**Driverless scrubber-dryer for large hard floors**

**Who needs it and why**
- Warehouses, car parks and halls buy it through our dealers. They lack staff for nightly cleaning.
- It scrubs, collects grit and small litter, and leaves the floor dry in one pass.
- A person can also ride on it and drive it.
- Volume: 300 a year.

**Work**
- Cleaning width 810 mm, with at least 1,000 N of scrubbing force on the floor.
- 150 L of clean water, and 190 L of room for dirty water.
- Travel speed at least 5.5 km/h.
- At least 1.5 h of work between charges, with every motor at its rating.

**Size and mass**
- Up to 1,800 mm long and 1,600 mm high.
- Drives along a 1,200 mm aisle and turns round within 2.8 m.
- No more than 500 kg empty.

**Site**
- Indoor floors, wet with detergent and gritty.
- Ramps of 10 degrees with a full clean tank.
- Carries a driver of 100 kg.

**People**
- It shares the floor with people, and must see them and stop.
- Safety to IEC 63327.

**Docking station (existing)**
- The robot docks nose first, and charges, fills and empties there unattended.
- Charging contacts: on the centre line, 435 and 500 mm above the floor, up to 46 A at 43.8 V.
- Fresh water: 262 mm left of centre, 307 mm high.
- Waste water: 260 mm right of centre, 304 mm high.

**Care**
- Emptying the litter and changing the scrubbing brushes take no tools.

**Open**
- Layout, materials, processes and suppliers.

# The design

Positions run from the centre line (x, left positive), the bumper's face (y, backward) and the floor (z), in mm.

**What the floor and the ramp ask**

The machine is taken at 480 kg empty. A full clean tank makes 630 kg. The frame must carry both tanks full, 820 kg, plus the driver. A 10 degree ramp pulls back with 630 × 9.81 × sin 10° = 1,070 N.

**Scrubbing, drying and moving**

1. **Two rollers, not discs.** Two discs side by side would need over 405 mm of length and would not lift litter. Two 150 × 810 rollers take 307 mm. They turn toward each other at the floor and throw grit over the rear one into a hopper.

2. **One steered, driven front wheel.** Two driven rear wheels would grip better uphill, but need two motors and gearboxes under the clean tank. One upright drive turns ±90 degrees; its wheel sweeps a 121 mm radius, 10 mm clear of the lowered deck. The robot can then pivot about its rear axle at y = 1,200. Its front corner sweeps √(234² + 1,203²) = 1,226 mm.

3. **Squeegee ahead of the rear axle.** Behind the axle it would lie under the driver's step. In a U-turn of 405 mm radius the front roller's end runs at 1,069 mm, and a fixed blade's end at only 996. The beam therefore slides on a curved track, 5 degrees to either side, and reaches 1,075. Blade drag moves it outward; two light springs centre it.

4. **Water behind, battery in the middle.** The 81 kg battery lies across the machine above the deck. The recovery tank stands behind it and reaches over it. The clean tank sits over the rear axle.

5. **Deck pressed through springs.** Four parallel arms keep the deck level. Two springs of 8.2 N/mm, compressed by 37 mm, give 606 N. The deck's weight, about 52 kg, brings the total to about 1,120 N. The deck can still rise 34 mm over bumps.

**Force at each axis**

- **Traction:** the ramp needs 1,070 N × 0.115 m = 123 N m, plus about 14 for rolling. The 1,500 W drive gives 90 N m continuously and 230 at peak, so ramps must be short: how long the motor bears 137 N m has to be worked out, and buyers must be asked how long their ramps are.
- **Steering:** turning on the spot needs about 0.7 × 4,000 N × 0.019 m = 53 N m. The 200 W servo gives 110 through 40:1 and a 115/23 gear pair. The crossed roller bearing is rated at 173 kN static.
- **Rollers:** each motor gives 12 N m at the roller through a 56/18 belt drive. With 560 N on each roller that covers a bristle friction of 0.28; above that the control eases the pressure. At an estimated belt pull of 400 N, a roller's outer bearing sees about 0.8 kN against 8 kN dynamic, or 28,000 h. The motor-side bearing, 20 mm from its partner, sees 0.84 kN at three times the speed and reaches only about 7,700 h.
- **Deck lift:** at the end of their stroke the springs push back with 71 mm × 16.4 N/mm = 1,164 N. The actuator gives 1,500 N and locks itself.
- **Squeegee lift:** the same actuator raises about 16 kg. A slot at its pin lets the lowered beam float.

**Keeping structure and tanks in shape**

6. **Welded steel frame.** Two rails of 50.8 × 76.2 × 6.35 tube run under a 9.53 mm floor plate. With 8,040 N spread over the 915 mm wheelbase they see 920 N m / 55,600 mm³ = 17 MPa. The steering bearing needs a flat seat, which welding would spoil. A ground ring is therefore bedded in resin after coating.

7. **Stainless deck and squeegee.** They live in detergent. The frame, lift arms, squeegee carrier and side guards are powder-coated mild steel. The deck's bearing housings and motor collars are still bare aluminium, which alkaline detergent attacks: they must become stainless.

8. **Braced tanks.** A flooded suction riser of about 1.05 m needs 10.3 kPa; a relief valve opens at 15. That vacuum pulls the recovery tank's front and back together with 0.61 m² × 15 kPa = 9 kN. Nine rods between them, and three between floor and top, hold the 7 mm walls apart; how far the HDPE bends and creeps between them has to be worked out.

**People around it**

9. **Two safety scanners, bumper and safety relay.** From 1.8 m/s, braking at 1.0 m/s² takes 1.8² / (2 × 1.0) = 1.62 m, and a reaction taken at 0.2 s another 0.36 m: the field is set to reach 2.0 m past the bumper, which is 2.14 m from the scanner. That leaves 0.02 m for the scanner's error, a worn brake or a downhill run: the field must grow by what these take, and where the scanner's 3 m are too short for that, the robot must drive slower. At the docking creep the bumper guards: it trips after 4 mm and, hit from ahead, has 20 left. At 0.2 m/s a reaction of 0.1 s would use those up: the safety relay holds the creep to 0.1 m/s, which takes 10 + 5 mm.
10. **Riding.** The drive works only with a foot on the pedal and a hand on the throttle. Two fixed castors under the nose, 21 mm off the floor, catch a heel of about 4 degrees. They are there because the tapered tail leaves the rear wheels only 535 mm apart.

**Making it at 300 a year**

- Frame, deck and brackets: mostly laser-cut, folded and welded, with sawn tube for rails and posts; pivots are tapped or reamed after welding where they must line up.
- Tanks and rear hood: rotationally moulded HDPE, with generous radii; threads sit in welded bosses.
- Large covers: pressure-formed ABS, each open to one pull, then routed.
- Small bezels, camera parts and contact carriers: injection-moulded ABS with draft.
- Spindles and housings: turned; bearing seats share one axis.
- Slanted light lenses: printed in translucent resin.
- Bought: motors, drives, wheels, battery, brushes, actuators, fan, pump, valves, sensors, controls.

**Cables and hoses**

- Traction leads leave on the steering axis, so they only twist.
- Brush motor leads hang in loops for the 80 mm lift.
- The suction hose stretches as the squeegee moves.
- The fan's damp air is led under the floor, past the electrics.

**Assembly**

1. Weld and coat the frame.
2. Fit rear wheels, bearing seat, steering and traction drive.
3. Fit hood, tanks, battery, plumbing and fan.
4. Build the deck on a bench, then pin it to its arms.
5. Fit squeegee and step.
6. Fit electrics and wiring; seal the bay.
7. Fit covers, roof, bumper and guards.

**Service**

- One knob frees a side guard and another the hopper.
- Three thumb screws free a deck side with its belt; the motor stays and the rollers slide out.
- The battery slides out sideways with a side panel off.

**Check against the brief**

- Width 810 mm: met.
- Clean and dry in one pass: to be tested, with litter. In the U-turn the blade overlaps the front roller by only 6 mm; if a wet edge stays, it must be longer.
- Scrubbing force 1,000 N: met, about 1,120 N, up to a bristle friction of 0.28. Above 12 / (0.075 × 500) = 0.32 the eased deck falls short: if floors prove rougher, the motors must be stronger.
- Clean water 150 L: met as drawn, about 153 L below the overflow. Shrinkage can use up the 3 L, so the first moulding must be measured.
- Dirty water 190 L: missed in use. The tank holds about 195 L brimful, but the float closes near 180. It still takes back a whole clean tank. The frame's top plate leaves no room to raise it: its rear wall must move back by about 20 mm until the float closes at 190. That costs the clean tank about 12 L, of which it can spare 3 at most, so it must grow upward by 50 to 70 mm. The filler, the helm and their cables have to be laid out anew for this.
- Speed 5.5 km/h: met, 150 rpm × π × 0.23 m = 6.5 km/h.
- Run time 1.5 h: met by the sum, still to be tested. With a fifth in reserve, 200 Ah would last only 1.34 h. The 230 Ah battery holds 8.8 kWh: 8.8 × 0.8 / 4.6 kW = 1.53 h. Its case can't grow, as the recovery tank lies 17 mm above it. Twelve cells of 207 × 174 × 54 mm, three long, two high and two deep, take 621 × 348 × 108 mm of its 730 × 368 × 162.
- Length and height: met, 1,633 and 1,440 mm.
- 1,200 mm aisle: met, 1,060 mm wide over the blades.
- Turning within 2.8 m: met, 2.45 m with the deck down (while scrubbing, 2 × √(639² + 1,203²) = 2,724 mm) and 2.6 m with it fully raised. There the controller stops the steering at 75 degrees to one side, and turns it back to that before it lifts the deck: at 90 the gearbox would reach y = 285 + 72 + 60 = 417, and the deck begins at 416. At 75 it clears that by only 1.5 mm, less than welded parts hold: the stop must move to 66, which leaves 5 mm and the 2,724 mm turn.
- 500 kg: to be tested. The pieces add up to about 480 kg, which leaves 20 for cables, rear brakes and the change to stainless housings.
- 10 degree ramp: missed, as the robot could slide back on a wet one. The rear wheels need spring brakes, and motors too if the climb fails its test, which would then count in the mass and the run time. With a driver each brake must hold 730 × 9.81 × sin 10° × 0.1 m / 2 = 62 N m. Where it fits, with only 12 mm between hub and frame, and how it is released have to be worked out. Torque is enough for short ramps, grip is to be tested. With an estimated 240 kg on the driven wheel it needs a friction of 0.46; with a driver, about 0.7, more than a wet tyre can be relied on for: without rear motors nobody may ride it up a wet ramp. A sharp crest stands 915 / 2 × tan 5° = 40 mm high between the wheels. The side guards clear the floor there by 48 mm; 10 mm lower, they would strike it.
- Driver of 100 kg: to be tested, with the other frame loads.
- Stopping and IEC 63327: to be tested.
- Dock: contacts and couplings lie at the given places; the fit of the probes and the contacts' heat at 46 A are to be tested.
- Tool-free care: met. Squeegee blades do need a key.
- Drying in a turn on the spot: a weak point. The blade reaches 713 mm and the front roller 807, so a wet ring would stay until the next pass. People could slip on it: while scrubbing, the controller stops the steering at 66 degrees, which is the 405 mm U-turn.

The model that follows doesn't have the larger recovery tank, the rear brakes and the stainless housings yet. We can't release it without them.

design.py (build123d, millimetres) builds the pieces and their assembly, and ends with product, the parts list, where each made piece names the folder of its shop programs. Its other words: bodies: what moves as one, the first standing still; joins: how the copies of a body hold; joints: a tree, each at 0 in the pose drawn; loops: pins that close a linkage; couples: gears, screws, belts and cables; rolls: how it runs on the floor; springs: their two ends; order: each copy with the way it comes from, and how far; show: about six seconds of the product at work; along: threaded on before the wire is fixed; carries: the load of its use; yearly: how many are made in a year; spec: the ratings, loads, sizes and flows of such a product; drives: what moves each axis; tools: tool points with their payload; unit: two parts of one bought reducer or screw; harnesses: wires and cables with their ends, holds and runs, cut to length. Part 1 of 7:

FILE: design.py
"""Autonomous twin-roller scrubber-dryer, 810 mm cleaning width. It drives toward -y; its left is +x."""
import contextlib
import functools
import math
from itertools import cycle, pairwise
from typing import NamedTuple

from build123d import *


# ---- Skin: corners on the left side; the right is its mirror image
WALL, SEAM, BOND = 3, 3, 0.1  # formed wall, gap between covers, glue line on curved faces
BELT_Z, ROOF_Z, NOSE_Y, NOSE_R = 1135, 1392, 25, 460
V_TOP, V_KNEE, HEX_FOOT = (205, 120, BELT_Z), (69, NOSE_Y, 525), (156, 34, 402)
CHIN_TOP, CHIN_FOOT, CHIN_LIP = (113, NOSE_Y, 370), (88, NOSE_Y, 258), (84, 40, 240)
SHOULDER, HIP, WAIST, WAIST_SEAM = (358, 207, BELT_Z), (416, 175, 379), (443, 219, 367), (457, 634, 351)
LEDGE_END, SKIRT_FRONT, SKIRT_CORNER, SKIRT_SEAM = (352, 163, 360), (363, 170, 232), (404, 212, 232), (436, 583, 241)
JAW_KNEE, JAW_FOOT, LEDGE_START, LEDGE_TOP, POCKET_FOOT = (244, 110, 264), (196, 96, 232), (107, 38, 370), (151, 43, 402), (84, 36, 258)
BELT_SEAM, BELT_KNEE = (372, 688, BELT_Z), (375, 717, 1121)
ZIGZAG = [(343, 198, BELT_Z), (310, 178, 1111), (372, 187, 815), (406, 205, 618), (375, 169, 585), HIP]  # seam between cheek and side panel
INSERT_EDGE = [(219, 128, 1133), (278, 158, 1089), (332, 166, 828), (369, 185, 816), (307, 176, 1112), (337, 195, 1133)]
CHEEK_CREASE = 4  # below the insert the cheek turns back by so many degrees, along a line to the hip
LONG_STRIP = [(181, 102, 1021), (187, 102, 1022), (163, 84, 907), (166, 83, 896), (98, 35, 592), (82, 34, 581), (153, 84, 901)]
SHORT_STRIP = [(86, 25, 500), (75, 25, 490), (127, 37, 420), (142, 43, 420)]
V_EDGE = [V_TOP, (193, 102, 1022), (172, 83, 894), (103, 35, 588), (80, 33, 571), V_KNEE, (90, 26, 505), (157, 36, 415), HEX_FOOT]
BROW, BROW_CORNER, BROW_FOOT, BAND_CORNER = (198, 27, 1244), (347, 184, 1223), (205, 85, 1174), (353, 196, 1176)
RIDGE, EAVE, EAVE_FRONT, EAVE_FOOT, BAND_SEAM = (103, 570, ROOF_Z), (315, 676, 1384), (333, 176, 1227), (349, 680, 1351), (359, 680, 1261)
GRIP_TOP, GRIP_FOOT = (152, 62, 1202), (182, 85, 1174)
TANK_Z, TANK_TOP = 345, 1093
TANK_FRONT, TANK_FRONT_TOP, HAUNCH, HAUNCH_TOP = (458, 648, TANK_Z), (378, 728, TANK_TOP), (467, 923, TANK_Z), (385, 944, TANK_TOP)
TAIL = (290, 1310, TANK_Z)  # the body narrows to the driver's step
VALANCE_EDGE = [(432, 574, 206), (440, 802, 207), (450, 872, 248)]
VALANCE_NOTCH = [(464, 842, TANK_Z - 1), (457, 828, 300), (455, 750, 300), (462, 771, TANK_Z - 1)]
HOSE_RECESS = [(768, 300), (795, 915), (755, 942), (760, 1010), (872, 1010), (840, 300)]  # y, z
HOSE_TOP, HOSE_FOOT, RECESS_DEPTH = (371, 838, 1000), (441, 806, 345), 56
HOOD_PROFILE = [(712, BELT_Z), (690, ROOF_Z), (752, ROOF_Z), (843, 1362), (877, 1321), (828, 1271), (962, BELT_Z)]  # y, z
HOOD_SHOULDER = [(300, ROOF_Z + 8), (349, 1356)]  # x, z
LAMP_EDGE = [(796, 1386), (850, 1386), (895, 1322), (856, 1292), (846, 1318)]  # y, z
POD_TOP, POD_TIP, POD_FOOT, POD_ROOT = (117, 103, BELT_Z), (61, 49, 1025), (75, 97, 989), (127, 120, BELT_Z)
POCKET_EDGE = [(134, 39, 355), (325, 141, 346), (343, 153, 327), (285, 130, 265), (116, 39, 267)]
POCKET_R, POCKET_DEPTH, POCKET_LIP, POCKET_EARS = 14, 32, 4, [(11, -15), (-6, -15)]
SONAR_FRONT, SONAR_SIDE, SONAR_SIZE, SONAR_BEZEL, SONAR_DISC = (205, 36, 428), (440, 308, 420), (56, 34, 8), (80, 49), 20
CONTACT_Z, CONTACT_SIZE, CONTACT_STUD_X = (435, 500), (98, 25), 30
LIDAR_Y, LIDAR_TOP = 686, 1440
BUMPER_PLAN, BUMPER_R = [(234, -3), (478, 200), (481, 420)], 45
BUMPER_Z, BUMPER_INSET, BUMPER_END = (55, 127, 165), (0, 3, 30), 224  # foot, crease, top; the foot clears a ramp of 11 degrees
BUMPER_SCOOP = [(86, -1, 94), (143, 0, 127), (120, 21, 157)]
BUMPER_CUTOUT, BUMPER_SCREW = [(112, 80), (135, 170), (225, 170), (225, 260)], (132, 97)
BUMPER_NOTCH = [(300, 260), (300, 192), (335, 192), (390, 232), (390, 260)]

# ---- Sheet and plate as stocked
THIN, GAUGE, SHEET, PLATE, THICK, ARM_T, HEAVY, SLAB = 1.52, 2.28, 3.04, 4.76, 6.35, 7.94, 9.53, 12.7
CLEAR = {3: 3.4, 5: 5.5, 6: 6.6, 8: 9, 10: 11, 12: 13.5}  # holes for screws
TANK_INSERTS = {5: (14, 15), 8: (25, 24)}  # blind polyethylene bosses with a brass thread moulded in: hole, length
INSERT_HEAD = 2.5  # their heads are cones of 90 degrees, which melt into countersinks so deep
G34, G112, BOSS_FLANGE = 26.4, 47.8, 3  # pipe threads G 3/4 and G 1 1/2, ISO 228
TANK_BOSSES = {G34: 32, G112: 54}  # holes for the threaded spin-weld bosses
DOWEL, DOWEL_SEAT = (8, 20), 7.98  # an undersize reamer makes the m6 pins a press fit
PILOT, INSERT_HOLE, PIN_HOLE = TANK_INSERTS[5][0], 7, 10.5  # for inserts M5, heat-set inserts M6 and loose shoulder screws

# ---- Chassis
FLOOR_Z, TOP_Z = TANK_Z - HEAVY, BELT_Z - THICK  # undersides of floor plate and top plate
FLOOR_PLAN = [(84, 34), (84, 74), (326, 206), (360, 184), (405, 215), (420, 260), (434, 640), (445, 660), (448, 780), (412, 784), (412, 848), (451, 852), (453, 918),
              (277, 1304)]
TOP_PLAN = [(200, 128), (348, 212), (364, 720), (372, 735), (378, 950)]
TOP_WINDOWS = [[(175, 228), (270, 264), (270, 354)], [(300, 490), (300, 692)]]
BAY_RIM, BAY_SCREWS = 22, [(0, 217), (176, 217), (280, 258), (280, 364), (95, 365)]  # a sealed cover shuts the window over the electrics
ENTRY_AT, ENTRY, ENTRY_SLOT = (-88, 402), (156, 40, 17), (116, 24)
ENTRY_WAYS = {"fan": (-135, 9), "console": (-78, 10), "screen": (-58, 4), "lidar": (-42, 5)}  # the cables that pass the top plate: x, size
RAIL, RAIL_X, RAIL_Y = (50.8, 76.2, 6.35), 200, (160, 1300)
RAIL_Z = FLOOR_Z - RAIL[1]
POST, POST_SPOTS = (38.1, 3), [(215, 190), (312, 455.95)]
BULKHEAD_Y, BULKHEAD_X, RIM = 475, 325, (31.75, 6.35)
NOSE_PLAN = [(215, 40), (440, 228), (468, 246), (468, 282), (235, 282), (225, 160), (120, 160), (95, 150)]
NOSE_Z, BUFFER, BUFFER_SPOTS = BUMPER_Z[2] - WALL - THICK - 30, (20, 30), [(165, 75), (270, 150)]  # top of the nose plate
CARRIER_PLAN = [(210, 42), (405, 205), (345, 180), (290, 176), (185, 176), (165, 160), (140, 160), (116, 78)]
BUMPER_TRAVEL = 24  # then the carrier meets the front hangers
ANTI_TIP_AT, ANTI_TIP, ANTI_TIP_HOLES = (280, 238), (75, 32, 95), (62, 40)  # fixed castors that catch the robot when it heels by 4 degrees: wheel, tread, height
BUMPER_SWITCH, SCANNER_Y = (110, 57), 133
REAR_SCANNER_AT, SCANNER_HANGER_Y = (1306, 136), 1264  # y, z: a second scanner hangs upside down, and looks astern under the step
CABLE_PORTS = [(327, 342, 70), (-327, 342, 70), (-360, 424, 40), (95, 112, 40), (-95, 112, 40), (-148, 440, 40)]
GUARD_AT, GUARD_TURN, GUARD_RISE, GUARD_LENGTH = (481, 250, 129), 2.8, 3.4, 532
GUARD_SCREW, GUARD_KNOB, GUARD_SEAT, BRACKET_WIDTH = (450, 266), (476, 765), 152, 44
AXLE_Y = 1200  # behind the clean tank's middle: the driven wheel keeps 240 kg on a slope of 11 degrees
REAR_WHEEL, STUB = (200, 50, 60), (25, 38, 30, 12)  # wheel: diameter, tread, hub; stub: journal, collar, spigot, collar's length
STUB_THREAD, SPACER = 22, (12, 6.4, 35)
STEP_AT, STEP_X, STEP_PLAN, STEP_STOP, STEP_RISE = (1360, 205), 115, [(262, 1335), (135, 1630)], (1270, 218), 20
STEP_PIN, STEP_BUSH, DISC_SPRING, DISCS = (16, 20), (20, 28, 2.5, 10), (31.5, 16.3, 1.75), 3  # bush: outside, flange, its thickness, length
STEP_GAP = 3  # between hanger and bush: a washer fills it on the left, which locates the step; the right side floats on its pin
DISC_Z = STEP_GAP + STEP_BUSH[2] + ARM_T
DISC_HEIGHT = (STEP_PIN[1] - DISC_Z) / DISCS
PEDAL_AT, PEDAL, PEDAL_HOLES = (20, 1415), (90, 76, 15), (106, 0)
CATCH_AT, CATCH_REACH = (0, 1294), 27.3

# ---- Steering and traction
STEER_Y, WHEEL, WHEEL_BOLTS = 285, (230, 75), (80, 5)
SLEW, SLEW_CIRCLES, SLEW_SCREWS = (160, 295, 35), (184, 270), 12  # crossed roller bearing: bore, outside, width; its bolt circles
MODULE, RING_TEETH, PINION_TEETH, FACE_WIDTH, BACKLASH = 2.5, 115, 23, 20, 0.15
RING_BORE, RING_BOSS, RING_SPIGOT, DRIVE_CIRCLE = 140, (210, 3), (159.95, 5), 240
PINION_Y, PINION_BORE, PINION_KEY, PINION_WIDTH = STEER_Y - MODULE * (RING_TEETH + PINION_TEETH) / 2, 20, (6, 12.8), 22
SLEW_WAY, SLEW_BED, SLEW_SEAT = 236, 1.5, 4.5  # the motor's way through the floor; a ground seat ring lies on a bed of resin, which takes up the welds' distortion
SLEW_Z = FLOOR_Z - SLEW_BED - SLEW_SEAT - SLEW[2]
RING_Z = SLEW_Z - RING_BOSS[1] - FACE_WIDTH
HELICAL_RATIO, BEVEL_RATIO, LAYSHAFT_X, PLANETARY_RATIO, SERVO_CIRCLE = 3.2, 6.25, 72, 40, 76
MOTOR_TOP, BRAKE_TOP, ENCODER_TOP = 500, 545, 570
PINION_GUARD, PINION_GUARD_Y = (43, 66, 258), 109  # half width, length, bottom

# ---- Lifts
ARM_LENGTH, ARM_WIDTH, BUSH = 180, 30, (10, 12, 18, 1, 8.9)  # bush: bore, outside, flange, its thickness, length
DECK_LIFT, SQUEEGEE_LIFT, SWING = 80, 70, 5
LUG_HEIGHT, EYE_WIDTH, ACTUATOR_SHUT = 22, 20, 230

# ---- Scrub deck
ROLLER, ROLLER_Y, ROLLER_CORE = (150, 810), (502, 659), (76, 56, 32.3, 1.5)  # core: outside, mouth, hexagon socket, float at each end
DECK_Y, DECK_Z, DECK_X = (416, 744), (36, 166), 408
DECK_PINS, DECK_ARM_X = [(396, 62), (396, 146)], 186
SPRING, SPRING_POST, SPRING_SLEEVE, SPRING_CUP = (4, 33, 11, 135), 120, (22, 10.5, 64), (38.1, 1.5)  # spring: wire, outside, coils, free length; 8.2 N/mm
PRESS_Y, PAD_TOP, SPRING_FITTED = BULKHEAD_Y - LUG_HEIGHT, DECK_Z[1] + SLAB, SPRING_POST - ARM_T
DECK_PRESS, SPRING_TRAVEL = 14, SPRING_FITTED - SPRING_SLEEVE[2]
SPRING_SPOTS, CROSSHEAD_Z, CUP_Z = [(88, PRESS_Y), (-88, PRESS_Y)], PAD_TOP + SPRING_TRAVEL + 2, PAD_TOP + SPRING_FITTED
DOUBLER = (50, 386, 738)  # a strap over the hood takes the couple of each lug: width, from, to
DECK_ACTUATOR = [(PRESS_Y, 572), (PRESS_Y, CROSSHEAD_Z + ARM_T + LUG_HEIGHT)]  # y, z of its pins
ARCH_X, ARCH_FOOT, SIDE_SCREWS, SIDE_DOWELS = DECK_X - HEAVY, 112, [(440, 140), (580, 142), (709, 149)], [(460, 154), (729, 128)]
BELT_HOOD, BELT_HOOD_WIDTH = [(297, 70), (297, 141), (408, 141), (422, 123), (712, 123), (712, 84)], 32
BRUSH_MOTOR, BRUSH_MOTOR_Z, BRUSH_MOTOR_CIRCLE, MOTOR_PILOT, MOTOR_FACE = (110, 140), 95, 85, 50, -72  # its face, from the outside of the deck's side
COUPLING, TENSIONER, TENSIONER_Y = (14, 30, 11, 13), (20, 18), 397  # coupling: bore, outside, hub, gap between the hubs
COUPLING_SCREW = (10.5, 3)  # the seat of the screw across each hub's slit
BELT_PITCH, PULLEY_TEETH, BELT_LENGTHS = 5, (18, 56), (510, 820)  # HTD 5M, 15 wide
BEARING, HOUSING, HOUSING_CIRCLE = (17, 40, 12), (88, 6, 51.95), 70  # 6203; housing: flange, its thickness, barrel
ROLLER_BEARINGS, INPUT_BEARINGS = (-47, -15), (-30, -10)  # their inner faces, from the outside of the deck's side
BORE_GROOVE, SHAFT_GROOVE, SHAFT_COLLAR, SPACER_BORE = (42.5, 1.85), (16.2, 1.1), 22, 17.5  # grooves to DIN 472 and DIN 471
SEALS = (22, 30, 4), (17, 40, 7), (17, 28, 4)  # inner, outer, input: shaft, outside, width
HOUSING_END, INPUT_END = ROLLER_BEARINGS[0] - SEALS[0][2], INPUT_BEARINGS[0] - 5.7
MOTOR_COLLAR, MOTOR_PLAY = (100, 4, 58, -22), 1  # flange, its thickness, barrel, mouth; the motor shifts so far on its plate until its screws are tightened
SPINDLE_HEX, PULLEY_SEAT, KEY = (31.75, 35), (15, 8, 36), (5, 20, 3)  # seat: diameter, from, to; key: width, length, depth
SPRAY_BAR, SPRAY_Y, SPRAY_INLET_X, SPRAY_JETS = (15.875, 1.5), 433, 140, 8
JET, SPRAY_PORT, NIPPLE_HOLE, NIPPLE = 1.2, 6.5, 13, (6.35, 0.9, 30)
HOPPER_X, HOPPER_Z, HOPPER_KNOB, HOPPER_RAIL = DECK_X + THICK, (24, 136), (730, 42), (790, 162)  # rail: the hood's upturned rear edge
HOPPER_PLAN = [(HOPPER_X, 748), (HOPPER_X, 818), (260, 845)]
HOPPER_PIN, HOPPER_LIP = (730, 66), 20
SKIRT_EDGE = [(405, 0), (700, 0), (700, 30), (625, 30), (612, 50), (548, 50), (535, 30), (467, 30), (454, 50), (388, 50), (388, 17)]
SKIRT_SCREWS = [(y, 39) for y in (402, 442, 562, 598)]
DECK_STOP = (405, 447, 549)  # its corner and its rear edge
SIDE_NOTCH = (725, 138)

# ---- Squeegee
BLADE_Y, BLADE_R, BLADE_X, BLADE_T, BLADE_TOP = (895, 943), (3900, 1700), (465, 530), 4, 82  # front, rear
BEAM_FOOT, STRAP_Z, STRAP_SCREWS, BLADE_NOTCHES, NOTCH = 28, 57, 7, 8, (6, 12)
BEAM_TOP = BLADE_TOP + THICK
TIP_ROLLER_AT, TIP_ROLLER = (478, 884), (100, 40, 8, 56, 29.7)  # diameter, height, hub's height, recess, hub's length
SUCTION_AT, SUCTION_PIPE, SUCTION_Z = (110, 914), (38.1, 1.5), (134, 305, 1010)  # beside the yoke; stub's top, standpipe's ends
SWING_Y, BEAM_KNOB = 76, (165, 912)  # the beam runs on a curved track, as if it trailed from a pivot so far ahead: 73 to either side
TRACK_R, TRACK_WIDTH, TRACK_SPREAD, TRACK_END = 900, 64, 5.1, 187  # its rollers stand so many degrees from the middle
TRACK_ROLLER, TRACK_PIN = (22, 40, 6.5, 13.2), 16  # tread, flange, its thickness, length
SWING_Z, YOKE_X, GLIDE = BEAM_TOP + HEAVY, 60, 2.5  # the swing plate keeps 0.5 of play between glide pad and flanges
YOKE_Z = SWING_Z + THICK + GLIDE
CENTRING, CENTRING_AT, CENTRING_Z = (1.2, 16, 52, 92), (174, 1024), 89  # springs: wire, outside, coils, free length; 0.11 N/mm each
CENTRING_FITTED = CENTRING_AT[0] + BUSH[0]
CASTOR_AT, CASTOR, CASTOR_STEM = (205, 985), (50, 18, 18), (66, 104)  # wheel, tread, trail; the nuts on the stems set the blades' bend
SQUEEGEE_PINS = [(975, 142), (975, 222)]
SQUEEGEE_ACTUATOR = [(1232, FLOOR_Z - LUG_HEIGHT), (1016, YOKE_Z + ARM_T + 30)]
FLOAT_SLOT, SQUEEGEE_SLACK = 16, 5  # the lowered squeegee floats on the floor, and its pin in a slot

# ---- Tanks and battery
TANK_WALL, TANK_R, HOOD_WALL = 7, 11, 4
BRACE, BRACE_HOLE, BRACE_X = 38.1, 38.5, (-230, 0, 230)  # they hold the recovery tank's walls apart under the 15 kPa that its relief valve allows
BRACES = {"Lower brace": (665, 520), "Middle brace": (683, 690), "Upper brace": (484, 885)}  # y, z of the front ends
UPRIGHT_BRACES = {"Sump brace": [(185, 755), (-185, 755)], "Shelf brace": [(-42, 640)]}  # between its floor and its top
TANK_SPLIT, CLEAN_TOP, SHELF = 966, 1133, (322, 484, 730, 1060)  # shelf: the recovery tank over the battery; half width, front, bottom, top
TANK_NUTS = [(300, 700), (300, 915), (345, 1020), (120, 1215)]
PORT_D, PORT_FLANGE, PORT_CIRCLE, GASKET, GASKET_SPACER = 130, 184, 164, 5, (9, 5.3, 3.5)  # the spacers limit the foam's squeeze to 30%
EXHAUST, EXHAUST_KNEE, EXHAUST_FOOT, HORN = (38, 44), -346, (-428, 608), (38, 100)  # hose: bore, outside; the fan's outlet: height, reach
FAN_AT, HATCH_AT, FILLER_AT, DRAIN_AT, OUTLET_AT, HELM_AT = (-185, 592), (SUCTION_AT[0], 592), (185, 1078), (335, 806), (-125, 1050), (0, 1205)
FLUTE_Z, FLUTE_R, FLUTE_DEPTH = (540, 740, 940), 50, 8  # they stiffen the clean tank's large walls
INLET_AT, DUMP_AT, RELIEF_AT, TANK_HOLE, HELM_CIRCLE = (250, 1030), (-260, 857), (255, 560), 26, 156
DUMP_VALVE_AT, DUMP_DROP, DUMP_REACH, DUMP_BORE = (DUMP_AT[0], 258), 41, 62, 33  # the valve lies behind the right pocket, as the fill coupling does behind the left
DUMP_SCREWS, HOSE_GRIP = [(-52, 35), (-52, -35)], 28
CLEANOUT_AT = (800, 470)  # the sump's hatch in the right flank: y, z
BASKET, BASKET_INLET, BASKET_SEAT = (100, 150), 45, 76  # diameter, bottom; these depths count from the hatch's seat
OVERFLOW_AT, OVERFLOW, OVERFLOW_Z = (-260, 1030), (33.4, 3.4, 20), 1100  # pipe: outside, wall, its two ports
LEVEL_SCREWS = [(25, 0), (-25, 0)]
LEVEL_SPOTS = [Pos(BRACE_X[0] / 2, 830, TANK_TOP) * Rot(0, 0, -90), Pos(-120, 1078, CLEAN_TOP)]  # the first looks down between the braces to the sump's floor
BATTERY, BATTERY_Y, BATTERY_FEET, BATTERY_PLUG = (730, 162, 368), 565, [(380, 517), (380, 613)], (240, 400)
BATTERY_DATA = (170, 530)
HINGE_X, HINGE_AT, HINGE_HOLES = 76, (LIDAR_Y, ROOF_Z + 5), (15, 32)
STAY_X, STAY_FOOT, STAY_EYE, STAY_BLOCK, STAY_STROKE = -100, (458, BELT_Z + LUG_HEIGHT), 4.5, (25, 60, 30), 140  # it opens the roof by 56 degrees

LED_LENGTHS = (390, 64, 40)

# ---- Drawing aids
def flip(point, side=-1):
    return (side * point[0], *point[1:])


def sided(points, side):
    return [flip(p, side) for p in points]


def around(points):
    """A symmetric outline from its left half."""
    return [*points, *(flip(p) for p in reversed(points) if p[0])]


def outline(points, radius=0):
    turn = sum(a[0] * b[1] - a[1] * b[0] for a, b in zip(points, [*points[1:], points[0]]))
    with BuildSketch() as shape:
        Polygon(*(points if turn > 0 else points[::-1]), align=None)
        if radius:
            fillet(shape.vertices(), radius)
    return shape.sketch


def facet(a, b, c=None, inside=(0, 500, 800)):
    """The plane through three corners, facing out. With two corners it runs straight across the robot."""
    a, b = Vector(a), Vector(b)
    normal = (b - a).cross(Vector(c) - a if c else Vector(1, 0, 0)).normalized()
    return Plane(a, z_dir=normal if normal.dot(a - Vector(inside)) > 0 else -normal)


def tilted(plane, a, b, angle):
    """The plane turned about the line from a to b."""
    return Plane(a, z_dir=plane.z_dir.rotate(Axis((0, 0, 0), b - a), angle))


def paired(*facets):
    return [*facets, *(Plane(flip(tuple(f.origin)), z_dir=flip(tuple(f.z_dir))) for f in facets if abs(f.z_dir.X) > 1e-6)]


def faceted(facets, depth=0):
    """What lies at least depth behind all the facets."""
    with BuildPart() as body:
        with Locations((0, 700, 750)):
            Box(1500, 2000, 1700)
        for plane in facets:
            split(bisect_by=plane.offset(-depth), keep=Keep.BOTTOM)
    return body.part


def twisted(corners, depth, reach=(0.3, 0.3)):
    """What lies outside a ruled surface through four corners, sunk by depth and carried on past them."""
    p = [Vector(c) for c in corners]
    normals = [facet(corners[k], corners[k - 1], corners[k - 3]).z_dir for k in range(4)]
    p = [c - n * depth for c, n in zip(p, normals)]
    spot = lambda u, v: (p[0] * (1 - u) + p[1] * u) * (1 - v) + (p[3] * (1 - u) + p[2] * u) * v
    rails = [Edge.make_line(spot(-reach[0], v), spot(1 + reach[0], v)) for v in (-reach[1], 1 + reach[1])]
    return Solid.extrude(Face.make_surface_from_curves(*rails), (normals[0] + normals[2]).normalized() * 250)


def view(turn, rise=0, at=(0, 0, 0)):
    """A plane that looks at the robot from turn degrees left of its front and rise degrees above."""
    t, r = math.radians(turn), math.radians(rise)
    return Plane(at, x_dir=(math.cos(t), math.sin(t), 0), z_dir=(math.sin(t) * math.cos(r), -math.cos(t) * math.cos(r), math.sin(r)))


def square_to(plane, at=None):
    """The upright view of a facet, from the point on it that is nearest to at."""
    n = plane.z_dir
    spot = plane.origin if at is None else Vector(at) - n * n.dot(Vector(at) - plane.origin)
    return view(math.degrees(math.atan2(n.X, -n.Y)), math.degrees(math.asin(n.Z)), spot)


def mitred(points, gap):
    """The corners of the line that runs so far to the left of these."""
    p = [Vector(q) for q in points]
    ways = [(b - a).normalized() for a, b in zip(p, p[1:])]
    sides = [Vector(-w.Y, w.X) for w in (ways[0], *ways, ways[-1])]
    return [tuple(c + (a + b) * (gap / (1 + a.dot(b))))[:2] for c, a, b in zip(p, sides, sides[1:])]


def seen(plane, points, inset=0, radius=0):
    """The outline of points as the plane sees it, drawn in by inset."""
    p = [Vector(tuple(plane.to_local_coords(Vector(q)))[:2]) for q in points]
    inset *= 1 if sum(a.cross(b).Z for a, b in zip(p, [*p[1:], p[0]])) > 0 else -1
    return outline(mitred([p[-1], *p, p[0]], inset)[1:-1], radius)


def routed(shape, radius=1.7, window=False):
    """The outline with the round corners that a router leaves."""
    face = shape.face()
    with BuildSketch() as cut:
        add(shape)
        corners = []
        for v in cut.vertices():
            ways = [(e.center() - Vector(v)).normalized() for e in cut.edges() if e.distance_to(v) < 1e-5]
            if (ways[0] + ways[1]).length > 0.2 and face.is_inside(Vector(v) + (ways[0] + ways[1]).normalized() * 0.2) == window:
                corners.append(v)
        if corners:
            fillet(corners, radius)
    return cut.sketch


def oval(plane, at, length, width):
    with BuildSketch() as shape:
        with Locations(tuple(plane.to_local_coords(Vector(at)))[:2]):
            SlotOverall(length, width) if length > width else Circle(width / 2)
    return shape.sketch


def slot_along_y(start, run, width):
    with BuildSketch() as shape:
        with Locations((start[0], start[1] + run / 2)):
            SlotCenterToCenter(abs(run), width, rotation=90)
    return shape.sketch


def prism(plane, shape, reach=1600):
    with BuildPart() as body:
        with BuildSketch(plane):
            add(shape)
        extrude(amount=reach, both=True)
    return body.part


def laid(part, plane):
    """The part built on its own origin, which is that plane's."""
    with BuildPart() as own:
        add(part.transform_shape(plane.forward_transform))
    return own.part


def across(plane):
    """Where the mirror image of a piece lies."""
    return Plane(flip(tuple(plane.origin)), x_dir=-Vector(flip(tuple(plane.x_dir))), z_dir=flip(tuple(plane.z_dir)))


def formed(skin, pull, edge, windows=(), foot=None):
    """A pressure-formed cover: the wall under the skin, routed along its pull and sawn off at its foot."""
    with BuildPart() as cover:
        add(skin(0))
        add(prism(pull, edge), mode=Mode.INTERSECT)
        if foot:
            split(bisect_by=foot)
        add(skin(WALL), mode=Mode.SUBTRACT)
        add(cover.solids().sort_by(Axis((0, 0, 0), pull.z_dir))[-1], mode=Mode.REPLACE)
        for window in windows:
            add(prism(pull, window), mode=Mode.SUBTRACT)
    return laid(cover.part, pull)


def mirrored(part):
    with BuildPart() as other:
        add(part.mirror(Plane.YZ))
    return other.part


STANDING, HANGING = (Align.CENTER, Align.CENTER, Align.MIN), (Align.CENTER, Align.CENTER, Align.MAX)
UP, DOWN, LEFT, RIGHT, FRONT, BACK = (0, 0, 1), (0, 0, -1), (1, 0, 0), (-1, 0, 0), (0, -1, 0), (0, 1, 0)


def pairs(*points):
    return [flip(p, side) for p in points for side in (1, -1)]


def ring(diameter, count, start=0, at=(0, 0)):
    """Spots on a bolt circle."""
    angles = [math.radians(start + 360 * k / count) for k in range(count)]
    return [(at[0] + diameter / 2 * math.cos(a), at[1] + diameter / 2 * math.sin(a)) for a in angles]


def grid(wide, high, at=(0, 0)):
    return [(at[0] + u * wide / 2, at[1] + v * high / 2) for u in ((1, -1) if wide else (0,)) for v in ((1, -1) if high else (0,))]


def holes(spots, diameter):
    return [(p[0], p[1], diameter) for p in spots]


def plate(edge, thickness, bores=(), radius=0, windows=()):
    """A flat piece on z = 0; edge is a sketch or its corners, bores are (x, y, diameter)."""
    with BuildPart() as flat:
        with BuildSketch():
            add(edge if isinstance(edge, Sketch) else outline(edge, radius))
            for x, y, d in bores:
                with Locations((x, y)):
                    Circle(d / 2, mode=Mode.SUBTRACT)
            for window in windows:
                add(window, mode=Mode.SUBTRACT)
        extrude(amount=thickness)
    return flat.part


def bent(points, thickness, radius=None):
    """The section of folded sheet: one face runs through the points, the metal lies to its left."""
    radius = radius or round(1.5 * thickness, 1)
    p, q = [Vector(c) for c in points], mitred(points, thickness)
    with BuildSketch() as section:
        add(outline([*points, *q[::-1]]))
        for k in range(1, len(p) - 1):
            turns_left = (p[k] - p[k - 1]).cross(p[k + 1] - p[k]).Z > 0
            for corner, outer in ((p[k], turns_left), (q[k], not turns_left)):
                fillet(section.vertices().sort_by_distance(corner)[0], radius + thickness * outer)
    return section.sketch


def folded(points, thickness, width, bores=()):
    """Sheet folded along x through (y, z) points; bores are (spot, axis, diameter)."""
    with BuildPart() as piece:
        with BuildSketch(Plane.YZ):
            add(bent(points, thickness))
        extrude(amount=width / 2, both=True)
        for spot, axis, d in bores:
            with Locations(Plane(spot, z_dir=axis)):
                Cylinder(d / 2, 3 * thickness, mode=Mode.SUBTRACT)
    return piece.part


def turned(profile):
    """A round piece about z from its (radius, z) corners."""
    with BuildPart() as piece:
        with BuildSketch(Plane.XZ):
            add(outline(profile))
        revolve(axis=Axis.Z)
    return piece.part


def sleeve(bore, *steps):
    """A round piece from its bore and (diameter, from, to) along z."""
    outside = [(d / 2, z) for d, *ends in steps for z in ends]
    return turned([(bore / 2, outside[0][1]), *outside, (bore / 2, outside[-1][1])])


def bar(corners, length):
    """A length along x of a strip with those (y, z) corners."""
    return prism(Plane.YZ, outline(corners), length / 2)


def tube(outside, wall, length):
    return turned([(outside / 2 - wall, 0), (outside / 2, 0), (outside / 2, length), (outside / 2 - wall, length)])


def box_tube(wide, high, wall, length):
    with BuildPart() as body:
        with BuildSketch():
            RectangleRounded(wide, high, 1.5 * wall)
            RectangleRounded(wide - 2 * wall, high - 2 * wall, 0.5 * wall, mode=Mode.SUBTRACT)
        extrude(amount=length)
    return body.part


def facing(spot, way, x_dir=None):
    """The place at spot whose z points that way."""
    return Plane(spot, x_dir=x_dir, z_dir=way).location


def upright(x):
    """The place of a plate drawn in (y, z) whose lower face lies at x."""
    return Plane.YZ.offset(x).location


def uprights(x, thickness):
    """The places of a left and a right plate whose inner faces lie at x and -x."""
    return [upright(x), upright(-x - thickness)]


# ---- Skin
V_FACET, NOSE_FACET = facet(V_TOP, V_KNEE), facet(V_KNEE, CHIN_TOP)
CHEEK_FACET, SIDE_FACET = facet(V_TOP, SHOULDER, HIP), facet(SHOULDER, WAIST, WAIST_SEAM)
TAIL_FACET, TAIL_SKIRT_FACET = facet(HAUNCH, HAUNCH_TOP, TAIL), facet(HAUNCH, TAIL, VALANCE_EDGE[2])
POCKET_FACET, LEDGE_FACET = facet(LEDGE_START, POCKET_FOOT, LEDGE_END), facet(LEDGE_START, LEDGE_TOP, HIP)
ROOF_FACET, BROW_FACET, TOP_FACET = facet(BROW, RIDGE), facet(BROW, BROW_FOOT, inside=RIDGE), Plane.XY.offset(ROOF_Z)
VALANCE_FACET, ROOF_FOOT = facet(TANK_FRONT, HAUNCH, VALANCE_EDGE[0]), facet(BAND_CORNER, BAND_SEAM).offset(SEAM / 2)


@functools.cache
def body_skin(depth):
    """The body from the lidar slot up to the belt line."""
    with BuildPart() as body:
        add(faceted(paired(CHEEK_FACET), depth))
        fillet([e for e in body.edges() if abs(e.center().X) < 1 and abs((e % 0.5).Z) > 0.9], NOSE_R - depth)
        for plane in paired(V_FACET, NOSE_FACET, SIDE_FACET, facet(SHOULDER, HIP, WAIST), facet(HIP, WAIST, SKIRT_FRONT),
                            facet(CHIN_FOOT, CHIN_LIP), facet(HIP, SKIRT_FRONT, JAW_KNEE), facet(CHIN_FOOT, JAW_KNEE, JAW_FOOT)):
            split(bisect_by=plane.offset(-depth), keep=Keep.BOTTOM)
        split(bisect_by=Plane.XY.offset(SKIRT_FRONT[2] - 130 - depth))
        split(bisect_by=Plane.XZ.offset(-BELT_KNEE[1] - 200 - depth))
        skirt = twisted([WAIST, WAIST_SEAM, SKIRT_SEAM, SKIRT_CORNER], depth, (1.3, 1.4))
        add([skirt, mirrored(skirt)], mode=Mode.SUBTRACT)
        scoop = faceted([-LEDGE_FACET, -POCKET_FACET, -facet(LEDGE_END, HIP, JAW_KNEE)], -depth)  # the step under each cheek
        add([scoop, mirrored(scoop)], mode=Mode.SUBTRACT)
    return body.part


@functools.cache
def cheek_skin(depth):
    inner, outer, foot = (square_to(CHEEK_FACET, Vector(p) - (0, 0, 1)).origin for p in (*INSERT_EDGE[2:4], ZIGZAG[4]))
    with BuildPart() as body:
        add(body_skin(depth))
        add(faceted([-tilted(CHEEK_FACET, foot, inner, CHEEK_CREASE), -tilted(CHEEK_FACET, inner, outer, 25)], -depth), mode=Mode.SUBTRACT)
    return body.part


@functools.cache
def roof_skin(depth):
    with BuildPart() as body:
        add(faceted(paired(ROOF_FACET, TOP_FACET, SIDE_FACET, facet(EAVE_FRONT, EAVE, EAVE_FOOT)), depth))
        split(bisect_by=ROOF_FOOT.offset(-12 - depth))
        split(bisect_by=Plane.XZ.offset(-EAVE_FOOT[1] - 130 - depth))
        hip = twisted([BROW, RIDGE, EAVE, EAVE_FRONT], depth, (0.5, 0.45))
        add([hip, mirrored(hip)], mode=Mode.SUBTRACT)
    return body.part


@functools.cache
def brow_skin(depth):
    with BuildPart() as body:
        add(faceted([BROW_FACET], depth))
        with Locations((0, 150, (BROW[2] + BROW_FOOT[2]) / 2)):
            Box(2 * BROW_CORNER[0] + 120 + depth, 400 + depth, 260 + depth, mode=Mode.INTERSECT)
        corner = twisted([BROW, BROW_CORNER, BAND_CORNER, BROW_FOOT], depth, (0.9, 2.6))
        add([corner, mirrored(corner)], mode=Mode.SUBTRACT)
    return body.part


@functools.cache
def band_skin(depth):
    with BuildPart() as body:
        add(faceted([SIDE_FACET, facet((205, 90, 1174), BAND_CORNER, (358, 210, BELT_Z))], depth))
        fillet(min(body.edges(), key=lambda e: e.distance_to(BAND_CORNER)), 12 - depth)
    return body.part


@functools.cache
def valance_skin(depth):
    return faceted([VALANCE_FACET, TAIL_SKIRT_FACET], depth)


@functools.cache
def bumper_skin(depth):
    with BuildSketch() as flank:  # the wall's section: how far in, how high
        add(outline([*zip(BUMPER_INSET, BUMPER_Z), (200, BUMPER_Z[2]), (200, BUMPER_Z[0])]))
        if depth:
            offset(amount=-depth, kind=Kind.INTERSECTION)
    foot, crease, top = sorted((Vector(v) for v in flank.vertices() if v.X < 100), key=lambda v: v.Y)
    with BuildPart() as body:
        for row in (foot - (crease - foot).normalized() * (12 + 2 * depth), crease, top):
            with BuildSketch(Plane.XY.offset(row.Y)) as plan:
                add(seen(Plane.XY, around(BUMPER_PLAN), row.X))
                fillet(plan.vertices(), BUMPER_R - depth)
        loft(ruled=True)
        fillet(body.edges().group_by(Axis.Z)[-1], 9 - depth)
        low, wing, high = BUMPER_SCOOP
        add(faceted([-f for f in paired(facet(low, high, inside=(0, 200, 0)), facet(low, wing, high, inside=(0, 200, 0)))], -depth), mode=Mode.SUBTRACT)
    return body.part


def seams(pull, points):
    """A cover's edge, half a seam inside the line that runs through the middle of the wall."""
    middle = body_skin(WALL / 2).shells()[0]
    return routed(seen(pull, [middle.distance_to_with_closest_points(Vertex(*p))[1] for p in points], SEAM / 2))


def strip_slot(points, side):
    return routed(seen(square_to(V_FACET), sided(points, side)), window=True)


def pocket_window(inset=0):
    with BuildSketch() as window:
        add(seen(square_to(POCKET_FACET), POCKET_EDGE, inset))
        fillet(window.vertices(), POCKET_R - inset)
    return window.sketch


def front_panel_form():
    pull = square_to(V_FACET)
    pod = seen(pull, around([(108, 117, 1118), (66, 99, 998)]), radius=5)
    holes = [oval(pull, (0, NOSE_Y + WALL / 2, z), 84, 20) for z in CONTACT_Z]
    return body_skin, pull, seams(pull, around([*V_EDGE, CHIN_TOP])), [pod, *holes, *(strip_slot(p, s) for p in (LONG_STRIP, SHORT_STRIP) for s in (1, -1))]


def chin_panel_form():
    pull = view(0)
    return body_skin, pull, seams(pull, around([CHIN_TOP, CHIN_FOOT, CHIN_LIP]))


def cheek_form():
    pull = view(25)
    return cheek_skin, pull, seams(pull, [*V_EDGE, *ZIGZAG[::-1]]), [oval(pull, (SONAR_FRONT[0], 72, SONAR_FRONT[2]), 22, 22)]


def fascia_form():
    pull = square_to(POCKET_FACET)
    return body_skin, pull, seams(pull, [HEX_FOOT, HIP, SKIRT_FRONT, JAW_FOOT, CHIN_LIP, CHIN_FOOT, CHIN_TOP]), [pocket_window()]


def side_panel_form():
    pull = view(66)
    edge = seams(pull, [*ZIGZAG, SKIRT_FRONT, SKIRT_SEAM, WAIST_SEAM, BELT_KNEE, BELT_SEAM])
    return body_skin, pull, edge, [oval(pull, SONAR_SIDE, SONAR_SIZE[0], SONAR_SIZE[1] + 4)]


def valance_form():
    pull = view(102, -18)
    top = [(*p[:2], TANK_Z - 1) for p in (TAIL, HAUNCH, TANK_FRONT)]
    top[2:2] = VALANCE_NOTCH
    return valance_skin, pull, routed(seen(pull, [*top, *VALANCE_EDGE, (402, 1000, 268), (262, 1310, 275)], SEAM / 2))


def band_form():
    pull = view(72)
    return band_skin, pull, routed(seen(pull, [(190, 79, 1174), BAND_CORNER, BAND_SEAM, BELT_SEAM, (196, 92, BELT_Z)], SEAM / 2))


def brow_form():
    pull = view(0, -15)
    under = lambda p, d: (p[0] - d, p[1], p[2] - WALL - 1.5 * d)
    return brow_skin, pull, routed(seen(pull, around([under(BROW, 0), under(BROW_CORNER, WALL), (BAND_CORNER[0] - WALL, *BAND_CORNER[1:]), BROW_FOOT, GRIP_FOOT,
                                                      GRIP_TOP]), SEAM / 2), 3.3)


def roof_form():
    pull = square_to(ROOF_FOOT)
    edge = [BROW, BROW_CORNER, (380, BROW_CORNER[1], BROW_CORNER[2]), (380, EAVE[1], ROOF_Z), (40, EAVE[1], ROOF_Z), (34, LIDAR_Y - 58, ROOF_Z)]
    return roof_skin, pull, routed(seen(pull, around(edge)), 7), (), ROOF_FOOT


def bumper_form():
    cutouts = [around(BUMPER_CUTOUT), BUMPER_NOTCH, sided(BUMPER_NOTCH, -1)]
    return bumper_skin, Plane.XY, seen(Plane.XY, around([(500, -20), (500, BUMPER_END)])), [seen(Plane.XY, c, radius=6) for c in cutouts], Plane.XY.offset(BUMPER_Z[0])


def make_front_panel():
    return formed(*front_panel_form())


def make_chin_panel():
    return formed(*chin_panel_form())


@functools.cache
def make_left_cheek():
    return formed(*cheek_form())


def make_right_cheek():
    return mirrored(make_left_cheek())


@functools.cache
def make_left_fascia():
    return formed(*fascia_form())


def make_right_fascia():
    return mirrored(make_left_fascia())


@functools.cache
def make_left_side_panel():
    return formed(*side_panel_form())


def make_right_side_panel():
    return mirrored(make_left_side_panel())


@functools.cache
def make_left_valance():
    return formed(*valance_form())


def make_right_valance():
    return mirrored(make_left_valance())


@functools.cache
def make_left_band():
    return formed(*band_form())


def make_right_band():
    return mirrored(make_left_band())


def make_brow():
    return formed(*brow_form())


def make_roof():
    form = roof_form()
    blank = formed(*form)
    with BuildPart() as roof:
        add(blank)
        with Locations([form[1].location.inverse() * Pos(*p, ROOF_Z) for p in ROOF_SCREWS]):
            Cylinder(CLEAR[5] / 2, 4 * WALL, mode=Mode.SUBTRACT)
    return roof.part


def make_bumper_shell():
    with BuildPart() as shell:
        add(formed(*bumper_form()))
        with Locations(pairs((*BUMPER_SCREW, BUMPER_Z[2]))):
            Cylinder(CLEAR[5] / 2, 3 * WALL, mode=Mode.SUBTRACT)
    return shell.part


# ---- Bosses that are bonded into the covers
BOSS_WIDTH, BOSS_GRIP = 30, 22
BOSSES = {  # facet, height of the plate's face, bonded from and to, set-back of the foot, how far in the screw stands, spots on the left
    "Front boss": (V_FACET, TOP_Z, TOP_Z, TOP_Z - 25, 0, 25, [(160, 120)]),
    "Cheek boss": (CHEEK_FACET, TOP_Z, TOP_Z, TOP_Z - 25, 0, 25, [(278, 160)]),
    "Side boss": (SIDE_FACET, TOP_Z, TOP_Z, TOP_Z - 25, 0, 25, [(360, 290), (370, 634)]),
    "Nose boss": (NOSE_FACET, TANK_Z, TANK_Z, TANK_Z + 55, 0, 22, [(54, 25)]),
    "Cheek foot": (CHEEK_FACET, TANK_Z, 406, 440, 32, 56, [(380, 150)]),
    "Fascia foot": (LEDGE_FACET.offset(-1.5 * BOND), TANK_Z, 366, 380, 44, 58, [(195, 70), (300, 125)]),
    "Side foot": (SIDE_FACET, TANK_Z, 375, 410, 20, 42, [(448, 385), (455, 565)]),
    "Band boss": (SIDE_FACET, BELT_Z, BELT_Z, BELT_Z + BOSS_GRIP, 0, 25, [(360, 250), (370, 660)]),
    "Valance boss": (VALANCE_FACET, FLOOR_Z, FLOOR_Z, FLOOR_Z - BOSS_GRIP, 0, 30, [(458, 700), (464, 882)]),
    "Tail boss": (TAIL_SKIRT_FACET, FLOOR_Z, FLOOR_Z, FLOOR_Z - BOSS_GRIP, 0, 30, [(310, 1262)]),
}
SCREWED_THROUGH = ("Band boss", "Valance boss", "Tail boss")  # the others take an insert


def boss_places(name, side):
    wall, level, *_, spots = BOSSES[name]
    inner, places = wall.offset(-WALL), []
    for x, y in spots:
        out = Vector(wall.z_dir.X, wall.z_dir.Y, 0)
        spot = Vector(x, y, level) - out * (inner.to_local_coords(Vector(x, y, level)).Z / out.dot(out))
        places.append(Location(flip(tuple(spot), side), (0, 0, side * math.degrees(math.atan2(out.X, -out.Y)))))
    return places


def boss_screws(*names, sides=(1, -1)):
    return [tuple((place * Pos(0, BOSSES[n][5])).position)[:2] for n in names for side in sides for place in boss_places(n, side)]


def boss_section(name):
    wall, level, near, far, back, screw, _ = BOSSES[name]
    lean = math.tan(math.asin(wall.z_dir.Z))
    face = [((z - level) * lean, z - level) for z in (far, near)]
    return [(screw + 14, 0), (screw + 14, far - level), *face, *([(back, 0)] if back else [])]


def make_boss(name):
    r, deep = (CLEAR[6] / 2, 30) if name in SCREWED_THROUGH else (INSERT_HOLE / 2, 14)
    bore = turned([(0, -deep - 0.6 * r), (r, -deep), (r, deep), (0, deep + 0.6 * r)])
    with BuildPart() as boss:
        with BuildSketch(Plane.YZ):
            add(outline(boss_section(name)))
        extrude(amount=BOSS_WIDTH / 2, both=True)
        with Locations((0, BOSSES[name][5])):
            add(bore, mode=Mode.SUBTRACT)
    return boss.part


def under_roof(y):
    return y, (ROOF_FACET.offset(-WALL).intersect(Axis((0, y, 0), UP))).Z


GRIP_SCREWS, GRIP_CEILING, REST_SPOTS, FOOT_PAD = pairs((120, 190)), 1206, pairs((140, 156)), (16, 3)
ROOF_REST = [(u, z) for u in (-12, 12) for z in (GRIP_CEILING + FOOT_PAD[1], under_roof(REST_SPOTS[0][1] + u)[1])[::1 if u > 0 else -1]]
CHIN_GUSSET = [(NOSE_Y + WALL + u, FLOOR_Z - 0.5 - v) for u, v in ((0, 0), (40, 0), (40, 10), (8, 70), (0, 70))]
STAY_HEAD = Plane((STAY_X + STAY_BLOCK[0] / 2, *under_roof(535)), x_dir=LEFT, z_dir=ROOF_FACET.z_dir).offset(-STAY_BLOCK[2] / 2)
STAY_PINS = [Vector(STAY_X - STAY_EYE / 2 - 0.2, y, z) for y, z in (STAY_FOOT, tuple(STAY_HEAD.origin)[1:])]


def batten_section():
    wedge = faceted([ROOF_FACET, BROW_FACET], WALL) & Pos(0, BROW[1] + 22, BROW[2]) * Box(10, 26, 200)
    return [(v.Y - BROW[1], v.Z - BROW[2]) for v in (e @ 0 for e in wedge.faces().sort_by(Axis.X)[0].outer_wire().order_edges())]


def make_brow_batten():
    """Joins brow and roof from inside"""
    return bar(batten_section(), 2 * GRIP_TOP[0])


def make_chin_gusset():
    """Props the chin against the floor plate"""
    return bar(CHIN_GUSSET, 2 * BOSS_WIDTH)


def make_roof_rest():
    return bar(ROOF_REST, BOSS_WIDTH)


def make_stay_block():
    """Its pin lies along x through the origin"""
    with BuildPart() as block:
        Box(*STAY_BLOCK)
        Cylinder(PIN_HOLE / 2, STAY_BLOCK[0], rotation=(0, 90, 0), mode=Mode.SUBTRACT)
    return block.part


# ---- Fittings in the skin
def make_grip_pocket():
    return folded([(202, BELT_Z + THIN), (172, BELT_Z + THIN), (172, GRIP_CEILING), (88, GRIP_CEILING)], THIN, 2 * BROW[0],
                  [((*p, BELT_Z), UP, CLEAR[5]) for p in GRIP_SCREWS])


INSERT_PLANE, STRIP_PLANE = square_to(CHEEK_FACET, INSERT_EDGE[1]), square_to(V_FACET).offset(-3.5)
SHORT_PLANE = square_to(facet(*SHORT_STRIP[1:]))


def make_corner_insert():
    return plate(seen(INSERT_PLANE, INSERT_EDGE, radius=1), 1.5)


def lens_outline(points):
    with BuildSketch() as lens:
        add(strip_slot(points, 1))
        offset(amount=-BOND / 2)
    return lens.sketch


def make_long_light_strip():
    return plate(lens_outline(LONG_STRIP), 5)


@functools.cache
def make_left_short_strip():
    with BuildPart() as lens:
        add(prism(STRIP_PLANE, lens_outline(SHORT_STRIP)))
        split(bisect_by=SHORT_PLANE.offset(2.5), keep=Keep.BOTTOM)
        split(bisect_by=SHORT_PLANE.offset(-6))
    return laid(lens.part, SHORT_PLANE)


def make_right_short_strip():
    return mirrored(make_left_short_strip())


POD_INSIDE = (0, 100, 1050)
POD_FRONT, POD_CHIN = facet(POD_TOP, POD_TIP, inside=POD_INSIDE), facet(POD_TIP, POD_FOOT, inside=POD_INSIDE)
CAMERA_PLANES = [square_to(POD_FRONT, (0, 86, 1098)), square_to(POD_CHIN, (0, 71, 1009))]
CAMERA, CAMERA_SCREWS, POD_PLANE = (96, 25, 24), grid(70, 0), square_to(V_FACET, POD_INSIDE).offset(BOND)
MOULDED, DRAFT = 2.5, 1.5  # wall and draft of the small mouldings

def drafted(size, start, end, grow=0):
    """An oval of that size at the height start, which tapers toward end."""
    with BuildPart() as plug:
        for z in (start, end):
            extra = 2 * (grow - abs(z - start) * math.tan(math.radians(DRAFT)))
            with BuildSketch(Plane.XY.offset(z)):
                add(oval(Plane.XY, (0, 0), size[0] + extra, size[1] + extra))
        loft(ruled=True)
    return plug.part


def pod_body(depth):
    with BuildPart() as body:
        add(faceted(paired(POD_FRONT, POD_CHIN, facet(POD_TIP, POD_FOOT, POD_ROOT, POD_INSIDE), Plane.XY.offset(BELT_Z - SEAM / 2)), depth))
        fillet(body.edges(), WALL + 1 - depth)
    return body.part


def make_camera_pod():
    with BuildPart() as pod:
        add(pod_body(0))
        split(bisect_by=POD_PLANE)
        add(pod_body(WALL), mode=Mode.SUBTRACT)
        with BuildSketch(*CAMERA_PLANES):
            RectangleRounded(CAMERA[0] + 14, CAMERA[1] + 5, 11.5)
        extrude(amount=-WALL - 1, mode=Mode.SUBTRACT)
    return laid(pod.part, POD_PLANE)


def cup_pocket(size, depth):
    return drafted(size, 0, -depth, 0.3 + depth * math.tan(math.radians(DRAFT)))


def cup(size, depth, flange, openings):
    """Holds a sensor behind a cover, to which its flange is bonded"""
    with BuildPart() as holder:
        add(drafted(flange, 0, -MOULDED))
        add(cup_pocket([s + 2 * MOULDED for s in size], depth + MOULDED))
        add(cup_pocket(size, depth), mode=Mode.SUBTRACT)
        add([prism(Plane.XY, opening) for opening in openings], mode=Mode.SUBTRACT)
    return holder.part


def make_camera_cup():
    return cup(CAMERA, CAMERA[2], (CAMERA[0] + 24, CAMERA[1] + 14), [oval(Plane.XY, (0, 0), 26, 14), *(oval(Plane.XY, p, 0, CLEAR[3]) for p in CAMERA_SCREWS)])


POCKET_PLANE, POCKET_TAPER = square_to(POCKET_FACET).offset(1), 5


def pocket_body(*rows):
    """Rows are (depth, inset)."""
    with BuildPart() as body:
        for depth, inset in rows:
            with BuildSketch(Plane.XY.offset(-depth)):
                add(pocket_window(inset))
        loft(ruled=True)
    return body.part


def pocket_throat():
    """At the back a lip runs along its top, with an ear and a hole in each corner."""
    corners = [Vector(tuple(POCKET_PLANE.to_local_coords(Vector(p)))[:2]) for p in POCKET_EDGE[:2]]
    ears = [corner + Vector(offset) for corner, offset in zip(corners, POCKET_EARS)]
    with BuildPart() as lip:
        with BuildSketch(Plane.XY.offset(-POCKET_DEPTH)):
            SlotCenterPoint(tuple((corners[0] + corners[1]) / 2)[:2], tuple(corners[0])[:2], 2 * (WALL + POCKET_TAPER + POCKET_LIP))
            with Locations(ears):
                Circle(9)
                Circle(CLEAR[3] / 2, mode=Mode.SUBTRACT)
        extrude(amount=MOULDED)
    return pocket_body((0, WALL), (POCKET_DEPTH, WALL + POCKET_TAPER)) - lip.part


@functools.cache
def make_left_pocket_bezel():
    with BuildPart() as bezel:
        add(pocket_body((0, BOND / 2), (WALL + 2, 1.5 * BOND), (POCKET_DEPTH, POCKET_TAPER)))
        add(pocket_throat(), mode=Mode.SUBTRACT)
    return bezel.part


def make_right_pocket_bezel():
    return mirrored(make_left_pocket_bezel())


SONAR_PLANE, SIDE_SONAR, SONAR_BARREL = view(0, 0, SONAR_FRONT), square_to(SIDE_FACET, SONAR_SIDE), (16, 42)
SONAR_HOLE, BEZEL_DEPTH = SONAR_BARREL[0] + 0.5, 60


def sonar_boss(depth):
    with BuildPart() as boss:
        add(drafted(SONAR_BEZEL, -BEZEL_DEPTH, -depth, 1 - depth))
        fillet(boss.faces().sort_by(Axis.Z)[-1].edges(), 3 - depth)
        add(cup_pocket([s + 2 * depth for s in SONAR_SIZE], SONAR_SIZE[2] + depth), mode=Mode.SUBTRACT)
    return boss.part


def cheek_behind_sonar():
    return laid(body_skin(-BOND / 2), SONAR_PLANE)


@functools.cache
def make_left_sonar_bezel():
    with BuildPart() as bezel:
        add(sonar_boss(0))
        add(cheek_behind_sonar(), mode=Mode.SUBTRACT)
        add(sonar_boss(MOULDED), mode=Mode.SUBTRACT)
        Hole(SONAR_HOLE / 2)
    return bezel.part


def make_right_sonar_bezel():
    return mirrored(make_left_sonar_bezel())


def make_side_sonar_holder():
    return cup(SONAR_SIZE, SONAR_SIZE[2] - WALL, (SONAR_SIZE[0] + 28, SONAR_SIZE[1] + 24), [oval(Plane.XY, (0, 0), 0, SONAR_HOLE)])


CARRIER_FACE, CARRIER_BACK, DOCK_EYE = 5, 8, 12.4
CONTACT_STUDS = grid(2 * CONTACT_STUD_X, 0)


def carrier_body(depth):
    with BuildPart() as body:
        add(drafted(CONTACT_SIZE, 0, CARRIER_FACE - depth, 4 - depth))
        chamfer(body.faces().sort_by(Axis.Z)[-1].edges(), 2 - 0.5 * depth)
    return body.part


def make_contact_carrier():
    with BuildPart() as carrier:
        add(carrier_body(0))
        add(carrier_body(MOULDED), mode=Mode.SUBTRACT)
        for x, y, d in [(0, 0, DOCK_EYE), *holes(CONTACT_STUDS, CLEAR[6])]:  # sleeves that reach through the panel
            add(Pos(x, y) * drafted((d, d), CARRIER_FACE - MOULDED, -CARRIER_BACK, MOULDED))
            with Locations((x, y, CARRIER_FACE)):
                Cone(d / 2 + 0.15, d / 2, CARRIER_FACE + CARRIER_BACK, align=HANGING, mode=Mode.SUBTRACT)
    return carrier.part


def make_lower_contact():
    return plate(oval(Plane.XY, (0, 0), *CONTACT_SIZE), SHEET)


def make_upper_contact():
    return plate(oval(Plane.XY, (0, 0), *CONTACT_SIZE), SHEET, [(0, 0, DOCK_EYE)])


GUARD_PLACE = Pos(GUARD_AT) * Rot(0, 0, -GUARD_TURN) * Rot(GUARD_RISE, 0, 0)


@functools.cache
def make_left_guard():
    """Its crease runs along y from the origin."""
    with BuildPart() as guard:
        with BuildSketch(Plane.XZ):
            add(bent([(0, -140), (0, 0), (-17, 28), (-32, 28)], GAUGE))
        extrude(amount=-GUARD_LENGTH)
        with BuildSketch(Plane.YZ):
            add(outline([(-5, -85), (GUARD_LENGTH - 60, -109), (GUARD_LENGTH, -14), (GUARD_LENGTH + 5, -14), (GUARD_LENGTH + 5, -150), (-5, -150)]))
        extrude(amount=10, both=True, mode=Mode.SUBTRACT)
        with Locations((-32, GUARD_LENGTH, 28)):
            Box(17, 52, 10, mode=Mode.SUBTRACT)  # for the knob
    return guard.part


def make_right_guard():
    return mirrored(make_left_guard())


def guard_reach(spot):
    """From a screw to the inside of the guard's wall."""
    return -Plane(GUARD_PLACE).to_local_coords(Vector(*spot, GUARD_AT[2])).X - GAUGE
